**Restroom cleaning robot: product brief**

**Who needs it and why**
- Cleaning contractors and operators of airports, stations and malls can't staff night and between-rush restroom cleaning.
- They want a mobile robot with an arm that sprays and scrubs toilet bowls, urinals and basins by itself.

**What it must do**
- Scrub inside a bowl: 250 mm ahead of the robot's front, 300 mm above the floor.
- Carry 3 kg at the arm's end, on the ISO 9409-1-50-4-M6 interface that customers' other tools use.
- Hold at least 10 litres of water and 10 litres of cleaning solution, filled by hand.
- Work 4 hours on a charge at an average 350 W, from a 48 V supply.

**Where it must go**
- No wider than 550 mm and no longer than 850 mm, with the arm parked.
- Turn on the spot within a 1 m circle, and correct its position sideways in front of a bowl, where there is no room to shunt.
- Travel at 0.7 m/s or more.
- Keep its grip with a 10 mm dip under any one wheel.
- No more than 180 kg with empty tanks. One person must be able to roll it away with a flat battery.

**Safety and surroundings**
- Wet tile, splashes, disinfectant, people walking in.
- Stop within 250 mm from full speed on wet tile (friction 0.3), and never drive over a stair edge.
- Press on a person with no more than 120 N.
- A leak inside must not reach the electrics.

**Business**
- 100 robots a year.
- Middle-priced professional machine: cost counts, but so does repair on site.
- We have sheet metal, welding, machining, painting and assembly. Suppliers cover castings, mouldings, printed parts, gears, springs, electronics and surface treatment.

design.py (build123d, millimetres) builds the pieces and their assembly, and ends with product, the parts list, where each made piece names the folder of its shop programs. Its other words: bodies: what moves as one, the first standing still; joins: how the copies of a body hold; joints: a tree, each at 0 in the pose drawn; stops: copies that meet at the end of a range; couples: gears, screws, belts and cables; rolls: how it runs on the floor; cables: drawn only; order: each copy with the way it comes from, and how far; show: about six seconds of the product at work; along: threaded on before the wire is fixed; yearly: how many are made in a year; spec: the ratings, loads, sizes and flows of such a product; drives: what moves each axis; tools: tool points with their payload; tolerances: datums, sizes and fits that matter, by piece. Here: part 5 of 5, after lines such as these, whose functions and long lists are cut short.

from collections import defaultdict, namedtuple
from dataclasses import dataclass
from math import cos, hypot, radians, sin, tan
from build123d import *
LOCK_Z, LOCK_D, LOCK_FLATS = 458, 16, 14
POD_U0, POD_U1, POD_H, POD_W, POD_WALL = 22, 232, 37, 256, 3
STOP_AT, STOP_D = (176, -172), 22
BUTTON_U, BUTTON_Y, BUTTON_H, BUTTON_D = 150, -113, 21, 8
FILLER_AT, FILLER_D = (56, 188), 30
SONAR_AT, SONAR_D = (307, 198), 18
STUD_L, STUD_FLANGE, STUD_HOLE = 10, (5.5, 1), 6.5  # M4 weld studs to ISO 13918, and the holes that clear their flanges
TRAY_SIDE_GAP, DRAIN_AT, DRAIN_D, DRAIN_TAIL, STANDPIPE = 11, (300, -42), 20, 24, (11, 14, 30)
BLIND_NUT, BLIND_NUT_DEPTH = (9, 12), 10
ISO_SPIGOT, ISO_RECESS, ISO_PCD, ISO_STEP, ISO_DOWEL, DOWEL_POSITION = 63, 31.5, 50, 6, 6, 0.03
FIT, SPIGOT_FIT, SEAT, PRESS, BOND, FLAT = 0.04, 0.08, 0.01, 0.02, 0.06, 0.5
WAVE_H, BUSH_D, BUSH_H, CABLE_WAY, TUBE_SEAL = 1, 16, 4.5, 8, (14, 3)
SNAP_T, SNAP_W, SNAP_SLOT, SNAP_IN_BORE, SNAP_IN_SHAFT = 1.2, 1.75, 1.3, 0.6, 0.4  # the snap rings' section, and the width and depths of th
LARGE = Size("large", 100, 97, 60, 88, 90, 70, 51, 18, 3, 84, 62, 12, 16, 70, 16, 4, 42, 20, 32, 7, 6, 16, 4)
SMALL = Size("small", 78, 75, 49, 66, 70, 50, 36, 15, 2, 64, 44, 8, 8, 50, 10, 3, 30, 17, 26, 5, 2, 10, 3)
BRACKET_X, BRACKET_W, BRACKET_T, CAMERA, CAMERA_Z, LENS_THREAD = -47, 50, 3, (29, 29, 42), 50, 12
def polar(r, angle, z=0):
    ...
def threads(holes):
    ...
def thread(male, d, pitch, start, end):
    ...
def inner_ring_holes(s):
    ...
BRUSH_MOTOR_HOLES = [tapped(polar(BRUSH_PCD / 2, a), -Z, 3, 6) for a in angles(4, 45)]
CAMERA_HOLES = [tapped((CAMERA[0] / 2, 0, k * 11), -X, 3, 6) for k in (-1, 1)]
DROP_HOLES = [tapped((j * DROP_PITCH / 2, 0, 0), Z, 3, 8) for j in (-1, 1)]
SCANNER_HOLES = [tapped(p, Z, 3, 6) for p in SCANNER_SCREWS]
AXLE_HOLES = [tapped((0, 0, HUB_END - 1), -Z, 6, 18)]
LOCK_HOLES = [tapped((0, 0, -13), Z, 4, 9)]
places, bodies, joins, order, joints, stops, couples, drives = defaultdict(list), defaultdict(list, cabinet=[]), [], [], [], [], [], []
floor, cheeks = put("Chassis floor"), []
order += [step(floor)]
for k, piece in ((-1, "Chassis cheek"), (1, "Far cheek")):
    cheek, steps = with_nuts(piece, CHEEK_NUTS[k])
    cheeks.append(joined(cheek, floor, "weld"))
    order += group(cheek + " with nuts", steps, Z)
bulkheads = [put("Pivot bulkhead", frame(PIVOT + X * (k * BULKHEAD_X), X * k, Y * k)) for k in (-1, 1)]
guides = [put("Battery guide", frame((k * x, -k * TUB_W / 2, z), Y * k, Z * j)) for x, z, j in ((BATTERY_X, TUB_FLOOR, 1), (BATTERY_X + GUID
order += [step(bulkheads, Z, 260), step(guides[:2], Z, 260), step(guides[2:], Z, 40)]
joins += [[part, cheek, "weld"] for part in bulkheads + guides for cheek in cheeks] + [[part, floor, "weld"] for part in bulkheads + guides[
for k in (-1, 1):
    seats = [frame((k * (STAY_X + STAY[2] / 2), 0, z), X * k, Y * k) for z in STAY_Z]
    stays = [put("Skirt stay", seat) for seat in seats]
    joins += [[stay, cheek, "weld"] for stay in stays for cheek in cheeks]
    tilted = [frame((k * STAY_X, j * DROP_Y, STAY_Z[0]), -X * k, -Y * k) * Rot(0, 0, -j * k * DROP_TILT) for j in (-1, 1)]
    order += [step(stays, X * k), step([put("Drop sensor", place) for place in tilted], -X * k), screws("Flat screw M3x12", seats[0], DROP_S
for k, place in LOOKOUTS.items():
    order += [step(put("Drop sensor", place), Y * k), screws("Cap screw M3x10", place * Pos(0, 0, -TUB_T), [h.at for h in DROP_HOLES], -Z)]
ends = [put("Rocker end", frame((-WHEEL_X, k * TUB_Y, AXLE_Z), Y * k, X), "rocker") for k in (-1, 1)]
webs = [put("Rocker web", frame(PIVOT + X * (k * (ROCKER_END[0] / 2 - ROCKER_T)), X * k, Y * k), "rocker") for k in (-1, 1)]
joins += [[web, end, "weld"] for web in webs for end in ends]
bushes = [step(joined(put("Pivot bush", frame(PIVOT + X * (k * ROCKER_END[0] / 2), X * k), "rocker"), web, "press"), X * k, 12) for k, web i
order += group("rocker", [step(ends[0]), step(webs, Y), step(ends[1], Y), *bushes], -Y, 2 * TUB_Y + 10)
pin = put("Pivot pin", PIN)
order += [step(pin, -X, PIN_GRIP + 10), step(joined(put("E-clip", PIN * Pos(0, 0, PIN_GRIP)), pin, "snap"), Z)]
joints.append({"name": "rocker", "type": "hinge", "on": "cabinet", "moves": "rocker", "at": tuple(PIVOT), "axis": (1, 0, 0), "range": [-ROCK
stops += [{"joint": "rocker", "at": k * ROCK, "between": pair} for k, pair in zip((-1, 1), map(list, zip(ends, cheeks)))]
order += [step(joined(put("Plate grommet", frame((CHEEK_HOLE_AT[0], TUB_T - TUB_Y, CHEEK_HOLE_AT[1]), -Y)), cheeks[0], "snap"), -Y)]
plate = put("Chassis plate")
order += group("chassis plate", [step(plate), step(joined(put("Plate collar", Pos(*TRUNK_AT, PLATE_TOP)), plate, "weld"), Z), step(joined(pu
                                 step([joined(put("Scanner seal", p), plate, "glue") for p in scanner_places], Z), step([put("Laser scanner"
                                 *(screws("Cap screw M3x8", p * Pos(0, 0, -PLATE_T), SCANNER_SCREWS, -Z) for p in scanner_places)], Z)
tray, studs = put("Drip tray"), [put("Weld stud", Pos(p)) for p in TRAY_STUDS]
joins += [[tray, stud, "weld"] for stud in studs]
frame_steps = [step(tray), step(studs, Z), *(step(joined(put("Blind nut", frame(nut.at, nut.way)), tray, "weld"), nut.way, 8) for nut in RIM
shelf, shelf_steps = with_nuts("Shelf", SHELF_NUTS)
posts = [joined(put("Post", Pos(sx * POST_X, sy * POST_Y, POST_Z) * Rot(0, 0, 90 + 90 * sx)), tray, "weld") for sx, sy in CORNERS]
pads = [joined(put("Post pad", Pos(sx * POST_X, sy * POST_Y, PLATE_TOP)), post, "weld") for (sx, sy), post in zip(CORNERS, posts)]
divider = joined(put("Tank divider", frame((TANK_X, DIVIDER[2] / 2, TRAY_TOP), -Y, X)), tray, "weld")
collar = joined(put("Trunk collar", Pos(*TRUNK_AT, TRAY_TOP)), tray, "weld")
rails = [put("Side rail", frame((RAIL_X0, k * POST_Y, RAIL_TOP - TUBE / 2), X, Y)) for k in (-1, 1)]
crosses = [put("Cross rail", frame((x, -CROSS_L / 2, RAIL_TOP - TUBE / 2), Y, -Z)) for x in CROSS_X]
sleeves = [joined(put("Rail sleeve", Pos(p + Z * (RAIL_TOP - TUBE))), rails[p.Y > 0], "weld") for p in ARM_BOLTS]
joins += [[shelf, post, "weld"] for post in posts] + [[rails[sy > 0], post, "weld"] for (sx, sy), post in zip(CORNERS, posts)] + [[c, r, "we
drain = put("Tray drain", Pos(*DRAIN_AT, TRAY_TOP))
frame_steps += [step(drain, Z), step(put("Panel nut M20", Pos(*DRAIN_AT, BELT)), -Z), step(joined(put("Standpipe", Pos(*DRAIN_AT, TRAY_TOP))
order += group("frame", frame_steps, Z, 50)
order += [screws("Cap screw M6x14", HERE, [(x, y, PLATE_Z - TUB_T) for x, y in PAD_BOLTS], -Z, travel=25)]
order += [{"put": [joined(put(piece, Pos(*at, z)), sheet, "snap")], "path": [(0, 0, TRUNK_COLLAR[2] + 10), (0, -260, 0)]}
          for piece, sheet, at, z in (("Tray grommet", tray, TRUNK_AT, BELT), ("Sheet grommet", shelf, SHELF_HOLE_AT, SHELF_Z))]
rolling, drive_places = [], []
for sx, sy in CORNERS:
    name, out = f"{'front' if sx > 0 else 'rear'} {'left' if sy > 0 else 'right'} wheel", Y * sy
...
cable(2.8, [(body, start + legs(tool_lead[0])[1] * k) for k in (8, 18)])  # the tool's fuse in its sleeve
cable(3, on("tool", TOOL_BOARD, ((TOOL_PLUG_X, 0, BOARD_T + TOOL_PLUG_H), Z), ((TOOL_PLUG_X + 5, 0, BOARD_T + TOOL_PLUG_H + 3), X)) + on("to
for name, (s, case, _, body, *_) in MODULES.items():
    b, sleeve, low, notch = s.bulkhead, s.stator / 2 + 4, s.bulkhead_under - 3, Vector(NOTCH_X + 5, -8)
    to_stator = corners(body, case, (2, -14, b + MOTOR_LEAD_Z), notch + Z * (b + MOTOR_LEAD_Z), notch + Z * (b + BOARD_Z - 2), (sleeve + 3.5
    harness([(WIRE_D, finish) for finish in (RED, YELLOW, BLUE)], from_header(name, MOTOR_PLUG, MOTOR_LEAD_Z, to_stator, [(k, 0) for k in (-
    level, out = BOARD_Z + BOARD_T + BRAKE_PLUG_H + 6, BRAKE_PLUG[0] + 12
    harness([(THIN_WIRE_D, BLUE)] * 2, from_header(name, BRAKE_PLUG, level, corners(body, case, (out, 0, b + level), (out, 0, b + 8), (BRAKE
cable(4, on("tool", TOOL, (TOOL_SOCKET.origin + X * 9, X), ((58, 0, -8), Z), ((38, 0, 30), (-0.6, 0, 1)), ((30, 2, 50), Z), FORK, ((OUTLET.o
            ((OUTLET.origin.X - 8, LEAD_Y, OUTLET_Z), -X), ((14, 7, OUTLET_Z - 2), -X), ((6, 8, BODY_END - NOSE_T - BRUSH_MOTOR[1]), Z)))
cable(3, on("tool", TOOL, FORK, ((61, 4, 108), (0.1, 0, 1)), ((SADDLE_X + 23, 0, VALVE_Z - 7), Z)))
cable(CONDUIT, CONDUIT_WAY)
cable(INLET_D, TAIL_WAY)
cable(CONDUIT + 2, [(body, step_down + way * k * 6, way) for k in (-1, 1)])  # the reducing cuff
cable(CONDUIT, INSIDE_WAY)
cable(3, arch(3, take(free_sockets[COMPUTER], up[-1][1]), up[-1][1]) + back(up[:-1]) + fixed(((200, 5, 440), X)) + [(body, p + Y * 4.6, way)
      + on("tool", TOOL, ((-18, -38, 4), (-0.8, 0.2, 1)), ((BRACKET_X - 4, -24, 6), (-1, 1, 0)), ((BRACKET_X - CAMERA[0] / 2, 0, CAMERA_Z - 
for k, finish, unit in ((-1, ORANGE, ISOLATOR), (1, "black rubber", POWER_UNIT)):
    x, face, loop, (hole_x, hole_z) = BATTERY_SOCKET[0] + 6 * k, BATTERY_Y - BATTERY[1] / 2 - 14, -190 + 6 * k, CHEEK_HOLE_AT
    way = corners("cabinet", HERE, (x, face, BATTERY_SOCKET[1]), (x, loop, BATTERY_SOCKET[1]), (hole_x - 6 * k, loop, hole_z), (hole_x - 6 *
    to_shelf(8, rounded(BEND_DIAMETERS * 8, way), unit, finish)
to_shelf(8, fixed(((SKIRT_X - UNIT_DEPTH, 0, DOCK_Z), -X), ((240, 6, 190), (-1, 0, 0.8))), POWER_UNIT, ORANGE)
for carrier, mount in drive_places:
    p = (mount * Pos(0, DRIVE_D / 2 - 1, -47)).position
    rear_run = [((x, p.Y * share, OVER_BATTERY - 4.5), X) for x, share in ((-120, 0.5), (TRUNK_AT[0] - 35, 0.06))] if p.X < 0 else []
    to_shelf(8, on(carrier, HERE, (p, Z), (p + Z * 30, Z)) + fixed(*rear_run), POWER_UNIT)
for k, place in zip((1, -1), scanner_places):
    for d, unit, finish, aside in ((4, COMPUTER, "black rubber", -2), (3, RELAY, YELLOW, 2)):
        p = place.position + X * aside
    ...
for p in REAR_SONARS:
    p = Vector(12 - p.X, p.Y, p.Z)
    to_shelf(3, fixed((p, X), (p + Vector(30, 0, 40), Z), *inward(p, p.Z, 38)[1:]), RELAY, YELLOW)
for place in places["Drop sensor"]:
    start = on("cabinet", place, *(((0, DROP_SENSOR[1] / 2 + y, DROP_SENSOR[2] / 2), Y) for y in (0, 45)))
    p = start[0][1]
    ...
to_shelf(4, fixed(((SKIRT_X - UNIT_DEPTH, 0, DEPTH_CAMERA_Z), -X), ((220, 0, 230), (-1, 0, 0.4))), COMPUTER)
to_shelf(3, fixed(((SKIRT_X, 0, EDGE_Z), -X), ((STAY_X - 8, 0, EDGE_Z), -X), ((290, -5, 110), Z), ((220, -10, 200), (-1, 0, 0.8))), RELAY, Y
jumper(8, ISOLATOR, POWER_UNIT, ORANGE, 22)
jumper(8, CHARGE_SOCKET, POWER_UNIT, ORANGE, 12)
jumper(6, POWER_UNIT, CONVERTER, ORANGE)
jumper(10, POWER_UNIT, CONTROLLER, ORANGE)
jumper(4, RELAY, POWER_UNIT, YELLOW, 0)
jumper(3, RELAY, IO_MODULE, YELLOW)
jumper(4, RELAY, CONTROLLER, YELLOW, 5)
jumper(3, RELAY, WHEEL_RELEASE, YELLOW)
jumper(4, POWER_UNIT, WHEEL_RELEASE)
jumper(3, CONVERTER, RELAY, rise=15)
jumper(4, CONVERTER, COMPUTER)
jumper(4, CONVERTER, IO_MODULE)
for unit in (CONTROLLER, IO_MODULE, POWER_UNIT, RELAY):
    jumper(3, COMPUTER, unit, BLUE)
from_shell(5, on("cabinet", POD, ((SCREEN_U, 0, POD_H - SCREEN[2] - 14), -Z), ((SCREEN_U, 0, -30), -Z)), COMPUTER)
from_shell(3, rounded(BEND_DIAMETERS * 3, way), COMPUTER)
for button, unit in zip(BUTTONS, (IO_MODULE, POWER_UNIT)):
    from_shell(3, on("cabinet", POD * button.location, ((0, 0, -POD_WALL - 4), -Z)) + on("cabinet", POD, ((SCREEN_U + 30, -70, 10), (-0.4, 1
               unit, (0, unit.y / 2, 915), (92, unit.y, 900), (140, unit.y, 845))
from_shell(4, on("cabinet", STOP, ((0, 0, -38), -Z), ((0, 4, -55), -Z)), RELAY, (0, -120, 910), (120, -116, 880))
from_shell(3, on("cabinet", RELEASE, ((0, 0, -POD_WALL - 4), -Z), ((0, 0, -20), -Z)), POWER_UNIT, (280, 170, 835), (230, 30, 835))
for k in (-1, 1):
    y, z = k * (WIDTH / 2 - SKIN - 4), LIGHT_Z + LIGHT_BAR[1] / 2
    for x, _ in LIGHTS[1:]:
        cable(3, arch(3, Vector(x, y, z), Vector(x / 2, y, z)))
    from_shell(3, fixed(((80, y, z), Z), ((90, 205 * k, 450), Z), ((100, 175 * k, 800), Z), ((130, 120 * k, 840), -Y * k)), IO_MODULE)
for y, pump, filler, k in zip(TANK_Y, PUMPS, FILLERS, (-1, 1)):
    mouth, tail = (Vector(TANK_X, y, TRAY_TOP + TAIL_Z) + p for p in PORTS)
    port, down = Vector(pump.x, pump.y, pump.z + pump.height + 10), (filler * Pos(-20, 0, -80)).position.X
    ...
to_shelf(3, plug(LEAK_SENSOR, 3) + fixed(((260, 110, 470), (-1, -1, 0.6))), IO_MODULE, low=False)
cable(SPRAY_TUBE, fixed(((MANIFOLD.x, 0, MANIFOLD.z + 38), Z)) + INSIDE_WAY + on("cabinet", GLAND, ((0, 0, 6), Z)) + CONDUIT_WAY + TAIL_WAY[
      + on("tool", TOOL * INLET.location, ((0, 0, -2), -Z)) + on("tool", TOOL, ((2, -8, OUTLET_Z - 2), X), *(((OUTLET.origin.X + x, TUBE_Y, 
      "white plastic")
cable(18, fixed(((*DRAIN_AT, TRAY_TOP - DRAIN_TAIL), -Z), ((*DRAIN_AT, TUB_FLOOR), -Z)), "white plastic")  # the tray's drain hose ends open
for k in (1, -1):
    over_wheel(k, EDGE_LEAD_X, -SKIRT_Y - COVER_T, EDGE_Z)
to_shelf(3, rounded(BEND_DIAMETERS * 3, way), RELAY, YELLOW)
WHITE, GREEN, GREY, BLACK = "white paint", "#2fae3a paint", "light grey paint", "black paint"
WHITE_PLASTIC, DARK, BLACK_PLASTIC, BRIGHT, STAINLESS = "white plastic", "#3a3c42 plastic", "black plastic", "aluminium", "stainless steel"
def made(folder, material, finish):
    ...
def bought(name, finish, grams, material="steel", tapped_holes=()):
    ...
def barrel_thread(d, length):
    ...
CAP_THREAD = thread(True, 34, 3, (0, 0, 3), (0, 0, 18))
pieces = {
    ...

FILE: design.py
    "Inlet elbow": bought("push-in elbow for 14 mm conduit", BLACK_PLASTIC, 8, "PA6"),
    "Brush motor": bought(GEARMOTOR := "geared DC motor 36 mm, 24 V 25 W, 500 rpm", "steel", 330, "steel", threads(BRUSH_MOTOR_HOLES)),
    "Brush shaft": bought(GEARMOTOR, "steel", 15),
    "Brush": bought("nylon bowl brush 23 mm with M4 stud", BLACK_PLASTIC, 10, "PA6", [thread(True, 4, 0.7, (0, 0, 0), (0, 0, -8))]),
    "Nose bearing inner ring": {"bought": "BEARING 688"},  # stainless
    "Nose bearing outer ring": {"bought": "BEARING 688"},
    "Nose seal": bought("radial shaft seal 8 x 16 x 4, FKM", "black rubber", 1, "rubber FKM"),
    "Circlip": bought("circlip DIN 471, 8 x 0.8", STAINLESS, 0.2, "stainless spring steel 301"),
    "O-ring": {"bought": "ORING 33x2.5", "material": "rubber EPDM"},
    "Spray valve": bought("miniature solenoid valve 24 V 2 W, 6 bar, normally closed", BLACK_PLASTIC, 35, "PBT-GF30", [thread(False, 8, 1, (11, 0, 12), (2, 0, 12)), thread(False, 5, 0.8, (-11, 0, 12), (-5, 0, 12))]),
    "Tube fitting": bought("push-in fitting M5 for 6 mm tube, with its seal", BLACK_PLASTIC, 4, "PP", [thread(True, 5, 0.8, (0, 0, 0), (0, 0, -4))]),
    "Spray nozzle": bought("swivel flat-fan spray nozzle M8x1", BLACK_PLASTIC, 9, "PP", [thread(True, 8, 1, (0, 0, 0), (0, 0, -6))]),
    "Tool camera": bought("camera 29 x 29 x 42, S-mount, 24 V 3 W", BRIGHT, 65, "aluminium",
                          threads(CAMERA_HOLES) + [thread(False, LENS_THREAD, 0.5, (0, 0, CAMERA[2] / 2), (0, 0, CAMERA[2] / 2 - 7))]),
    "Camera lens": bought("S-mount objective, f = 4 mm", BLACK_PLASTIC, 25, "aluminium", [thread(True, LENS_THREAD, 0.5, (0, 0, 0), (0, 0, -5))]),
    "Battery": bought("LiFePO4 battery pack 48 V 40 Ah, 60 A, with 80 A fuse, protection circuit, thermistor and handle", BLACK_PLASTIC, 16000, "ABS"),
    "Bar foam": bought("self-adhesive foam strip 25 x 3", "black rubber", 2, "foam"),
    "Strap foam": bought("self-adhesive foam strip 25 x 6", "black rubber", 6, "foam"),
    "Wheel drive": bought(WHEEL_DRIVE := "servo gearmotor 48 V 200 W, planetary 20:1, with CAN driver, encoder and 24 V brake with release input", BLACK, 2900, "aluminium"),
    "Wheel axle": bought(WHEEL_DRIVE, "steel", 320, "steel", threads(AXLE_HOLES)),
    "Right hand wheel hub": bought(MECANUM := "mecanum wheel 203 mm, 100 kg a wheel, set of left and right", "blackened steel", 2200),
    "Left hand wheel hub": bought(MECANUM, "blackened steel", 2200),
    "Wheel roller": bought(MECANUM, "black rubber", 60, "polyurethane"),
    "Axle washer": bought("shaft end washer 6.6 x 32 x 3", "zinc steel", 18),
    "Pivot bush": bought("flanged plain bush 12 x 14 x 7", "brass", 4, "sintered bronze"),
    "E-clip": {"bought": "DIN6799 10"},
    "Drop sensor": bought("photoelectric floor sensor with background suppression, 400 mm, 24 V", BLACK_PLASTIC, 12, "PBT-GF30", threads(DROP_HOLES)),
    "Laser scanner": bought("laser scanner 360 degrees with switchable protective fields to 3 m and two outputs, 24 V 3 W", DARK, 110, "PC", threads(SCANNER_HOLES)),
    "Scanner seal": bought("self-adhesive closed-cell foam ring 35 x 52 x 1.5", "black rubber", 0.3, "foam"),
    "Ultrasonic sensor": bought("wide-beam ultrasonic sensor M18, 30 to 350 mm, two switching outputs, 24 V", BLACK_PLASTIC, 15, "PBT-GF30", barrel_thread(SONAR_D, 12)),
    "Depth camera": bought("depth camera, USB 5 V 3 W", BLACK_PLASTIC, 70, "ABS"),
    "Charging block": bought(CONTACTS := "charging contact block 60 V 20 A", BLACK_PLASTIC, 25, "PA6-GF30"),
    "Charging contact": bought(CONTACTS, "copper", 9, "copper"),
    "Safety edge": bought("self-adhesive safety edge 24 x 36, two-channel", "black rubber", 200, "rubber EPDM"),
    "Side edge": bought("self-adhesive safety edge 24 x 25, two-channel, 15 mm of overtravel", "black rubber", 200, "rubber EPDM"),
    "Filler bung": bought("push-in tank elbow with 20 mm hose tail and float vent valve", BLACK_PLASTIC, 18, "PP"),
    "Suction lance": bought(SUCTION := "push-in suction lance with strainer and reed-chain level sender", BLACK_PLASTIC, 25, "PP"),
    "Level float": bought(SUCTION, WHITE_PLASTIC, 4, "PP"),
    "Tank grommet": bought("top-hat tank grommet 25 x 32", "black rubber", 6, "rubber EPDM"),
    "Tray drain": bought("drain fitting M20 with its seal and 14 mm hose tail", BLACK_PLASTIC, 6, "PP", barrel_thread(DRAIN_D, 9)),
    "Standpipe": bought("push-in overflow pipe 14 x 36", BLACK_PLASTIC, 2, "PP"),
    "Weld stud": bought("weld stud ISO 13918 PT M4 x 10, A2", STAINLESS, 1, "stainless steel 304", [thread(True, 4, 0.7, (0, 0, 1.5), (0, 0, STUD_L))]),
    "Flange nut": bought("serrated flange nut DIN 6923 M4, A2", STAINLESS, 1.3, "stainless steel 304", [thread(False, 4, 0.7, (0, 0, 0), (0, 0, 4.5))]),
    "Blind nut": bought("closed-end weld nut M4, 9 x 12", "steel", 5, "mild steel S235", [thread(False, 4, 0.7, (0, 0, -0.9), (0, 0, BLIND_NUT_DEPTH))]),
    "Leak sensor": bought("leak sensor 24 V", BLACK_PLASTIC, 20, "PP"),
    "Plate grommet": bought("grommet for a 50 mm hole in 4 mm plate", "black rubber", 10, "rubber EPDM"),
    "Tray grommet": bought("grommet for a 50 mm hole in 3 mm sheet", "black rubber", 9, "rubber EPDM"),
    "Sheet grommet": bought("grommet for a 50 mm hole in 2 mm sheet", "black rubber", 8, "rubber EPDM"),
    "Pump": bought("diaphragm pump 24 V 40 W, 4 bar, with check valve and pressure switch", BLACK_PLASTIC, 750, "PP"),
    "Valve manifold": bought("manifold with two solenoid valves 24 V 5 W", "#27456e plastic", 300, "PP"),
    "Arm controller": bought("six-axis arm controller 48 V DC 30 A, two 15 A outputs, safety inputs and monitored speed, force and zones, 205 x 135 x 44", BRIGHT, 1200, "aluminium"),
    "Computer": bought("fanless computer with three CAN ports, inertial sensor and Wi-Fi with an RP-SMA connector for an external antenna, 24 V 40 W", DARK, 1500, "aluminium"),
    "Converter": bought("DC converter 48 V to 24 V, 300 W", BRIGHT, 550, "aluminium"),
    "IO module": bought("CAN input and output module, 8 outputs 24 V 3 A", "#2f7d4a plastic", 150, "PC"),
    "Power unit": bought("power distribution unit 48 V 60 A with CAN node and hub, branch fuses, two drive contactors, a charge contactor and a brake-release feed", DARK, 900, "PC"),
    "Safety relay": bought("modular safety controller 24 V, 24 two-channel inputs, speed monitor on CANopen Safety", "yellow plastic", 400, "PC"),
    "Wheel release": bought("brake release unit with latching switch and 24 V 0.6 Ah LiFePO4 reserve, charger, protection circuit, thermistor and 3 A fuse", "#c0281e plastic", 300, "PC"),
    "Battery isolator": bought("lockable battery isolator switch 60 V DC 100 A, one pole", "#c0281e plastic", 150, "PA6-GF30"),
    "Charging socket": bought("touch-proof charging socket 60 V DC 25 A with a pilot pair, in a surface box", BLACK_PLASTIC, 70, "PA6-GF30"),
    "Antenna": bought("self-adhesive Wi-Fi antenna 2.4 and 5 GHz, 46 x 12, with coaxial lead and RP-SMA plug", BLACK_PLASTIC, 1, "FR4"),
    "Light bar": bought("self-adhesive LED bar 300 mm, green, 24 V 4 W", "#c8ffe6 plastic", 70, "PC"),
    "Amber light": bought("self-adhesive LED bar 96 mm, amber, 24 V 1 W", "#8a9a20 plastic", 25, "PC"),
    "Screen": bought(TOUCH := "touch screen 8.9 inch, picture 192 x 120, outside 204 x 130, 24 V 8 W", BLACK_PLASTIC, 420, "ABS"),
    "Screen glass": bought(TOUCH, "#9db4f5 plastic", 60, "glass"),
    "Push button": bought("sealed momentary push button M8, 24 V", BLACK_PLASTIC, 3, "PC", barrel_thread(BUTTON_D, POD_WALL + 4)),
    "Stop switch": bought(E_STOP := "emergency stop switch 22 mm, two normally closed contacts", "#f0a818 plastic", 40, "PA6", barrel_thread(STOP_D, 14)),
    "Stop button": bought(E_STOP, "#c0281e plastic", 12, "PA6"),
    "Filler neck": bought("deck filler M30 with 20 mm hose tail", WHITE_PLASTIC, 18, "PP", barrel_thread(FILLER_D, 12) + [CAP_THREAD]),
    "Filler cap": bought("vented screw cap 34 mm", WHITE_PLASTIC, 14, "PP", [thread(False, 34, 3, (0, 0, 6), (0, 0, 18))]),
    "Fixed hinge leaf": bought(HINGE := "butt hinge 50 x 48, 180 degrees", WHITE, 45, "zinc"),
    "Moving hinge leaf": bought(HINGE, WHITE, 30, "zinc"),
    "Lock body": bought(LATCH := "quarter-turn latch with detent and lever handle", BLACK, 18, "zinc", barrel_thread(LOCK_D, 10)),
    "Lock handle": bought(LATCH, BLACK, 50, "zinc", threads(LOCK_HOLES)),
    "Lock cam": bought("cranked latch cam with ramps, 6 mm square", "zinc steel", 28),
    "Door seal": bought("self-adhesive foam strip 6 x 3", "black rubber", 4, "foam"),
    "Hatch seal": bought("self-adhesive foam strip 18 x 3", "black rubber", 12, "foam"),
    "Louvre": bought("snap-in louvred filter vent for a 92 mm cut-out, IP54", WHITE_PLASTIC, 70, "ABS"),
    "Shell washer": bought("heavy washer 4.3 x 15 x 2", STAINLESS, 2.5, "stainless steel 304"),
    "Shim": bought("pack of slotted shims 16 x 20 for M4, 3 mm in leaves of 0.5", STAINLESS, 6, "stainless steel 304"),
    "Set screw": {"bought": "ISO4026 M4x5"},
    "Dowel": {"bought": "ISO2338 6x14"},
    "Link dowel": {"bought": "ISO2338 4x8"}}
for s, gear, motor, ball, preload, weight in ((LARGE, 20, "270 W, 0.85 N m", 6804, 130, 1), (SMALL, 14, "80 W, 0.2 N m", 6803, 80, 0.45)):
    size, reducer, motor = s.name.title(), f"strain wave reducer size {gear}, 100:1, hat type, with crossed roller bearing", f"frameless motor {s.stator} mm, 48 V {motor}"
    pieces |= {
        f"{size} housing": made(f"{s.name}_housing", "aluminium A356", WHITE),
        f"{size} rotor shaft": made(f"{s.name}_rotor_shaft", "alloy steel 42CrMo4", "steel"),
        f"{size} end shield": made(f"{s.name}_end_shield", "aluminium 6061-T6", BRIGHT),
        f"{size} output flange": made(f"{s.name}_output_flange", "aluminium 7075-T6", BRIGHT),
        f"{size} cable tube": made(f"{s.name}_cable_tube", "stainless steel 304", STAINLESS),
        f"{size} cap rim": made(f"{s.name}_cap_rim", "rubber EPDM", DARK),
        f"{size} lid": made(f"{s.name}_lid", "aluminium 6061-T6", WHITE),
        f"{size} cover band": made(f"{s.name}_cover_band", "silicone", "#d4d5d8 plastic"),
        f"{size} gap seal": made(f"{s.name}_gap_seal", "rubber NBR", "black rubber"),
        f"{size} stator": bought(motor, "copper", round(250 * weight)),
        f"{size} magnet rotor": bought(motor, "steel", round(90 * weight)),
        f"{size} bearing inner ring": {"bought": f"BEARING {ball}"},
        f"{size} bearing outer ring": {"bought": f"BEARING {ball}"},
        f"{size} wave washer": bought(f"wave spring washer for a {s.bearing} mm bearing, {preload} N at {WAVE_H} mm", "blackened steel", 1, "spring steel"),
        f"{size} bore snap ring": bought(f"snap ring without lugs for a {s.bearing} mm bore, {SNAP_T} thick", "blackened steel", 1.5, "spring steel"),
        f"{size} shaft snap ring": bought(f"snap ring without lugs for a {s.journal} mm shaft, {SNAP_T} thick", "blackened steel", 1, "spring steel"),
        f"{size} wave generator": bought(reducer, "steel", round(80 * weight)),
        f"{size} flexspline": bought(reducer, "steel", round(90 * weight)),
        f"{size} circular spline": bought(reducer, "blackened steel", round(90 * weight)),
        f"{size} roller inner ring": bought(reducer, "steel", round(235 * weight), "steel", threads(inner_ring_holes(s))),
        f"{size} roller outer ring": bought(reducer, "steel", round(315 * weight)),
        f"{size} shaft seal": bought(f"radial shaft seal {s.journal} x {s.seal} x {s.seal_w}, NBR", "black rubber", 2, "rubber NBR")}
for name in places:
    kind, _, size = name.rpartition(" ")
    if standard := {"Cap screw": "ISO4762", "Flat screw": "ISO10642", "Button screw": "ISO7380"}.get(kind):
        pieces[name] = {"bought": f"{standard} {size}", "finish": STAINLESS if kind == "Button screw" else "zinc steel"}
    elif standard := {"Tapping screw": "TAPPING", "Clinch nut": "CLINCH"}.get(kind):
        pieces[name] = {"bought": f"{standard} {size}"}
    elif kind == "Panel nut":
        d = int(size[1:])
        pieces[name] = bought(f"panel nut {size}, fine pitch", BLACK_PLASTIC, 2, "PA6", [thread(False, d, 1.5 if d > 18 else 1, (0, 0, 0), (0, 0, -4))])

product = {
    "name": "Restroom cleaning robot",
    "yearly": 100,
    "pieces": pieces,
    "bodies": bodies,
    "joins": joins,
    "joints": joints,
    "stops": stops,
    "couples": couples,
    "drives": drives,
    "tools": [{"on": "Tool flange-1", "at": tuple(TOOL.position), "payload_kg": 3}],
    "rolls": {"along": [1, 0, 0], "wheels": rolling},  # the mecanum wheels also move it sideways and turn it on the spot
    # The dowel holes of flange and adapter are placed from the 31.5 recess and its pilot, so that any tool goes on any flange.
    "tolerances": {piece: {"general": "ISO 2768-mK", "datums": [(ISO_PCD / 2, 0, 0), (pilot / 2, 0, -2)],
                           "features": [{"at": tuple(polar(ISO_PCD / 2, 90, z)), "size": "H7", "position": DOWEL_POSITION}]}
                   for piece, pilot, z in (("Tool flange", ISO_RECESS, -2), ("Tool adapter", ISO_RECESS - FIT, 2))},
    "cables": cables,
    "order": order,
    "show": [{"move": {"roll": 300, "J4": 100}, "seconds": 1},
             {"move": {"J1": 15, "J2": 160, "J3": -15, "J4": 113, "J5": -24}, "seconds": 1.5},
             {"move": {"J1": 30, "J2": 168, "J5": -8, "J6": 180, "brush": 1440}, "seconds": 0.9},
             {"move": {"J1": 5, "J3": -5, "J4": 128, "J5": -38, "J6": -180, "brush": 3600}, "seconds": 1.6},
             {"move": {"J1": 0, "J2": 0, "J3": 0, "J4": 100, "J5": 0, "J6": 0}, "seconds": 1.3},
             {"move": {"J4": 0}, "seconds": 0.5}],
    "spec": {"grams": 145000, "volts": 48, "watts": 350, "run_hours": 4, "mates": [["Tool flange-1", "PCD 50"]]}}
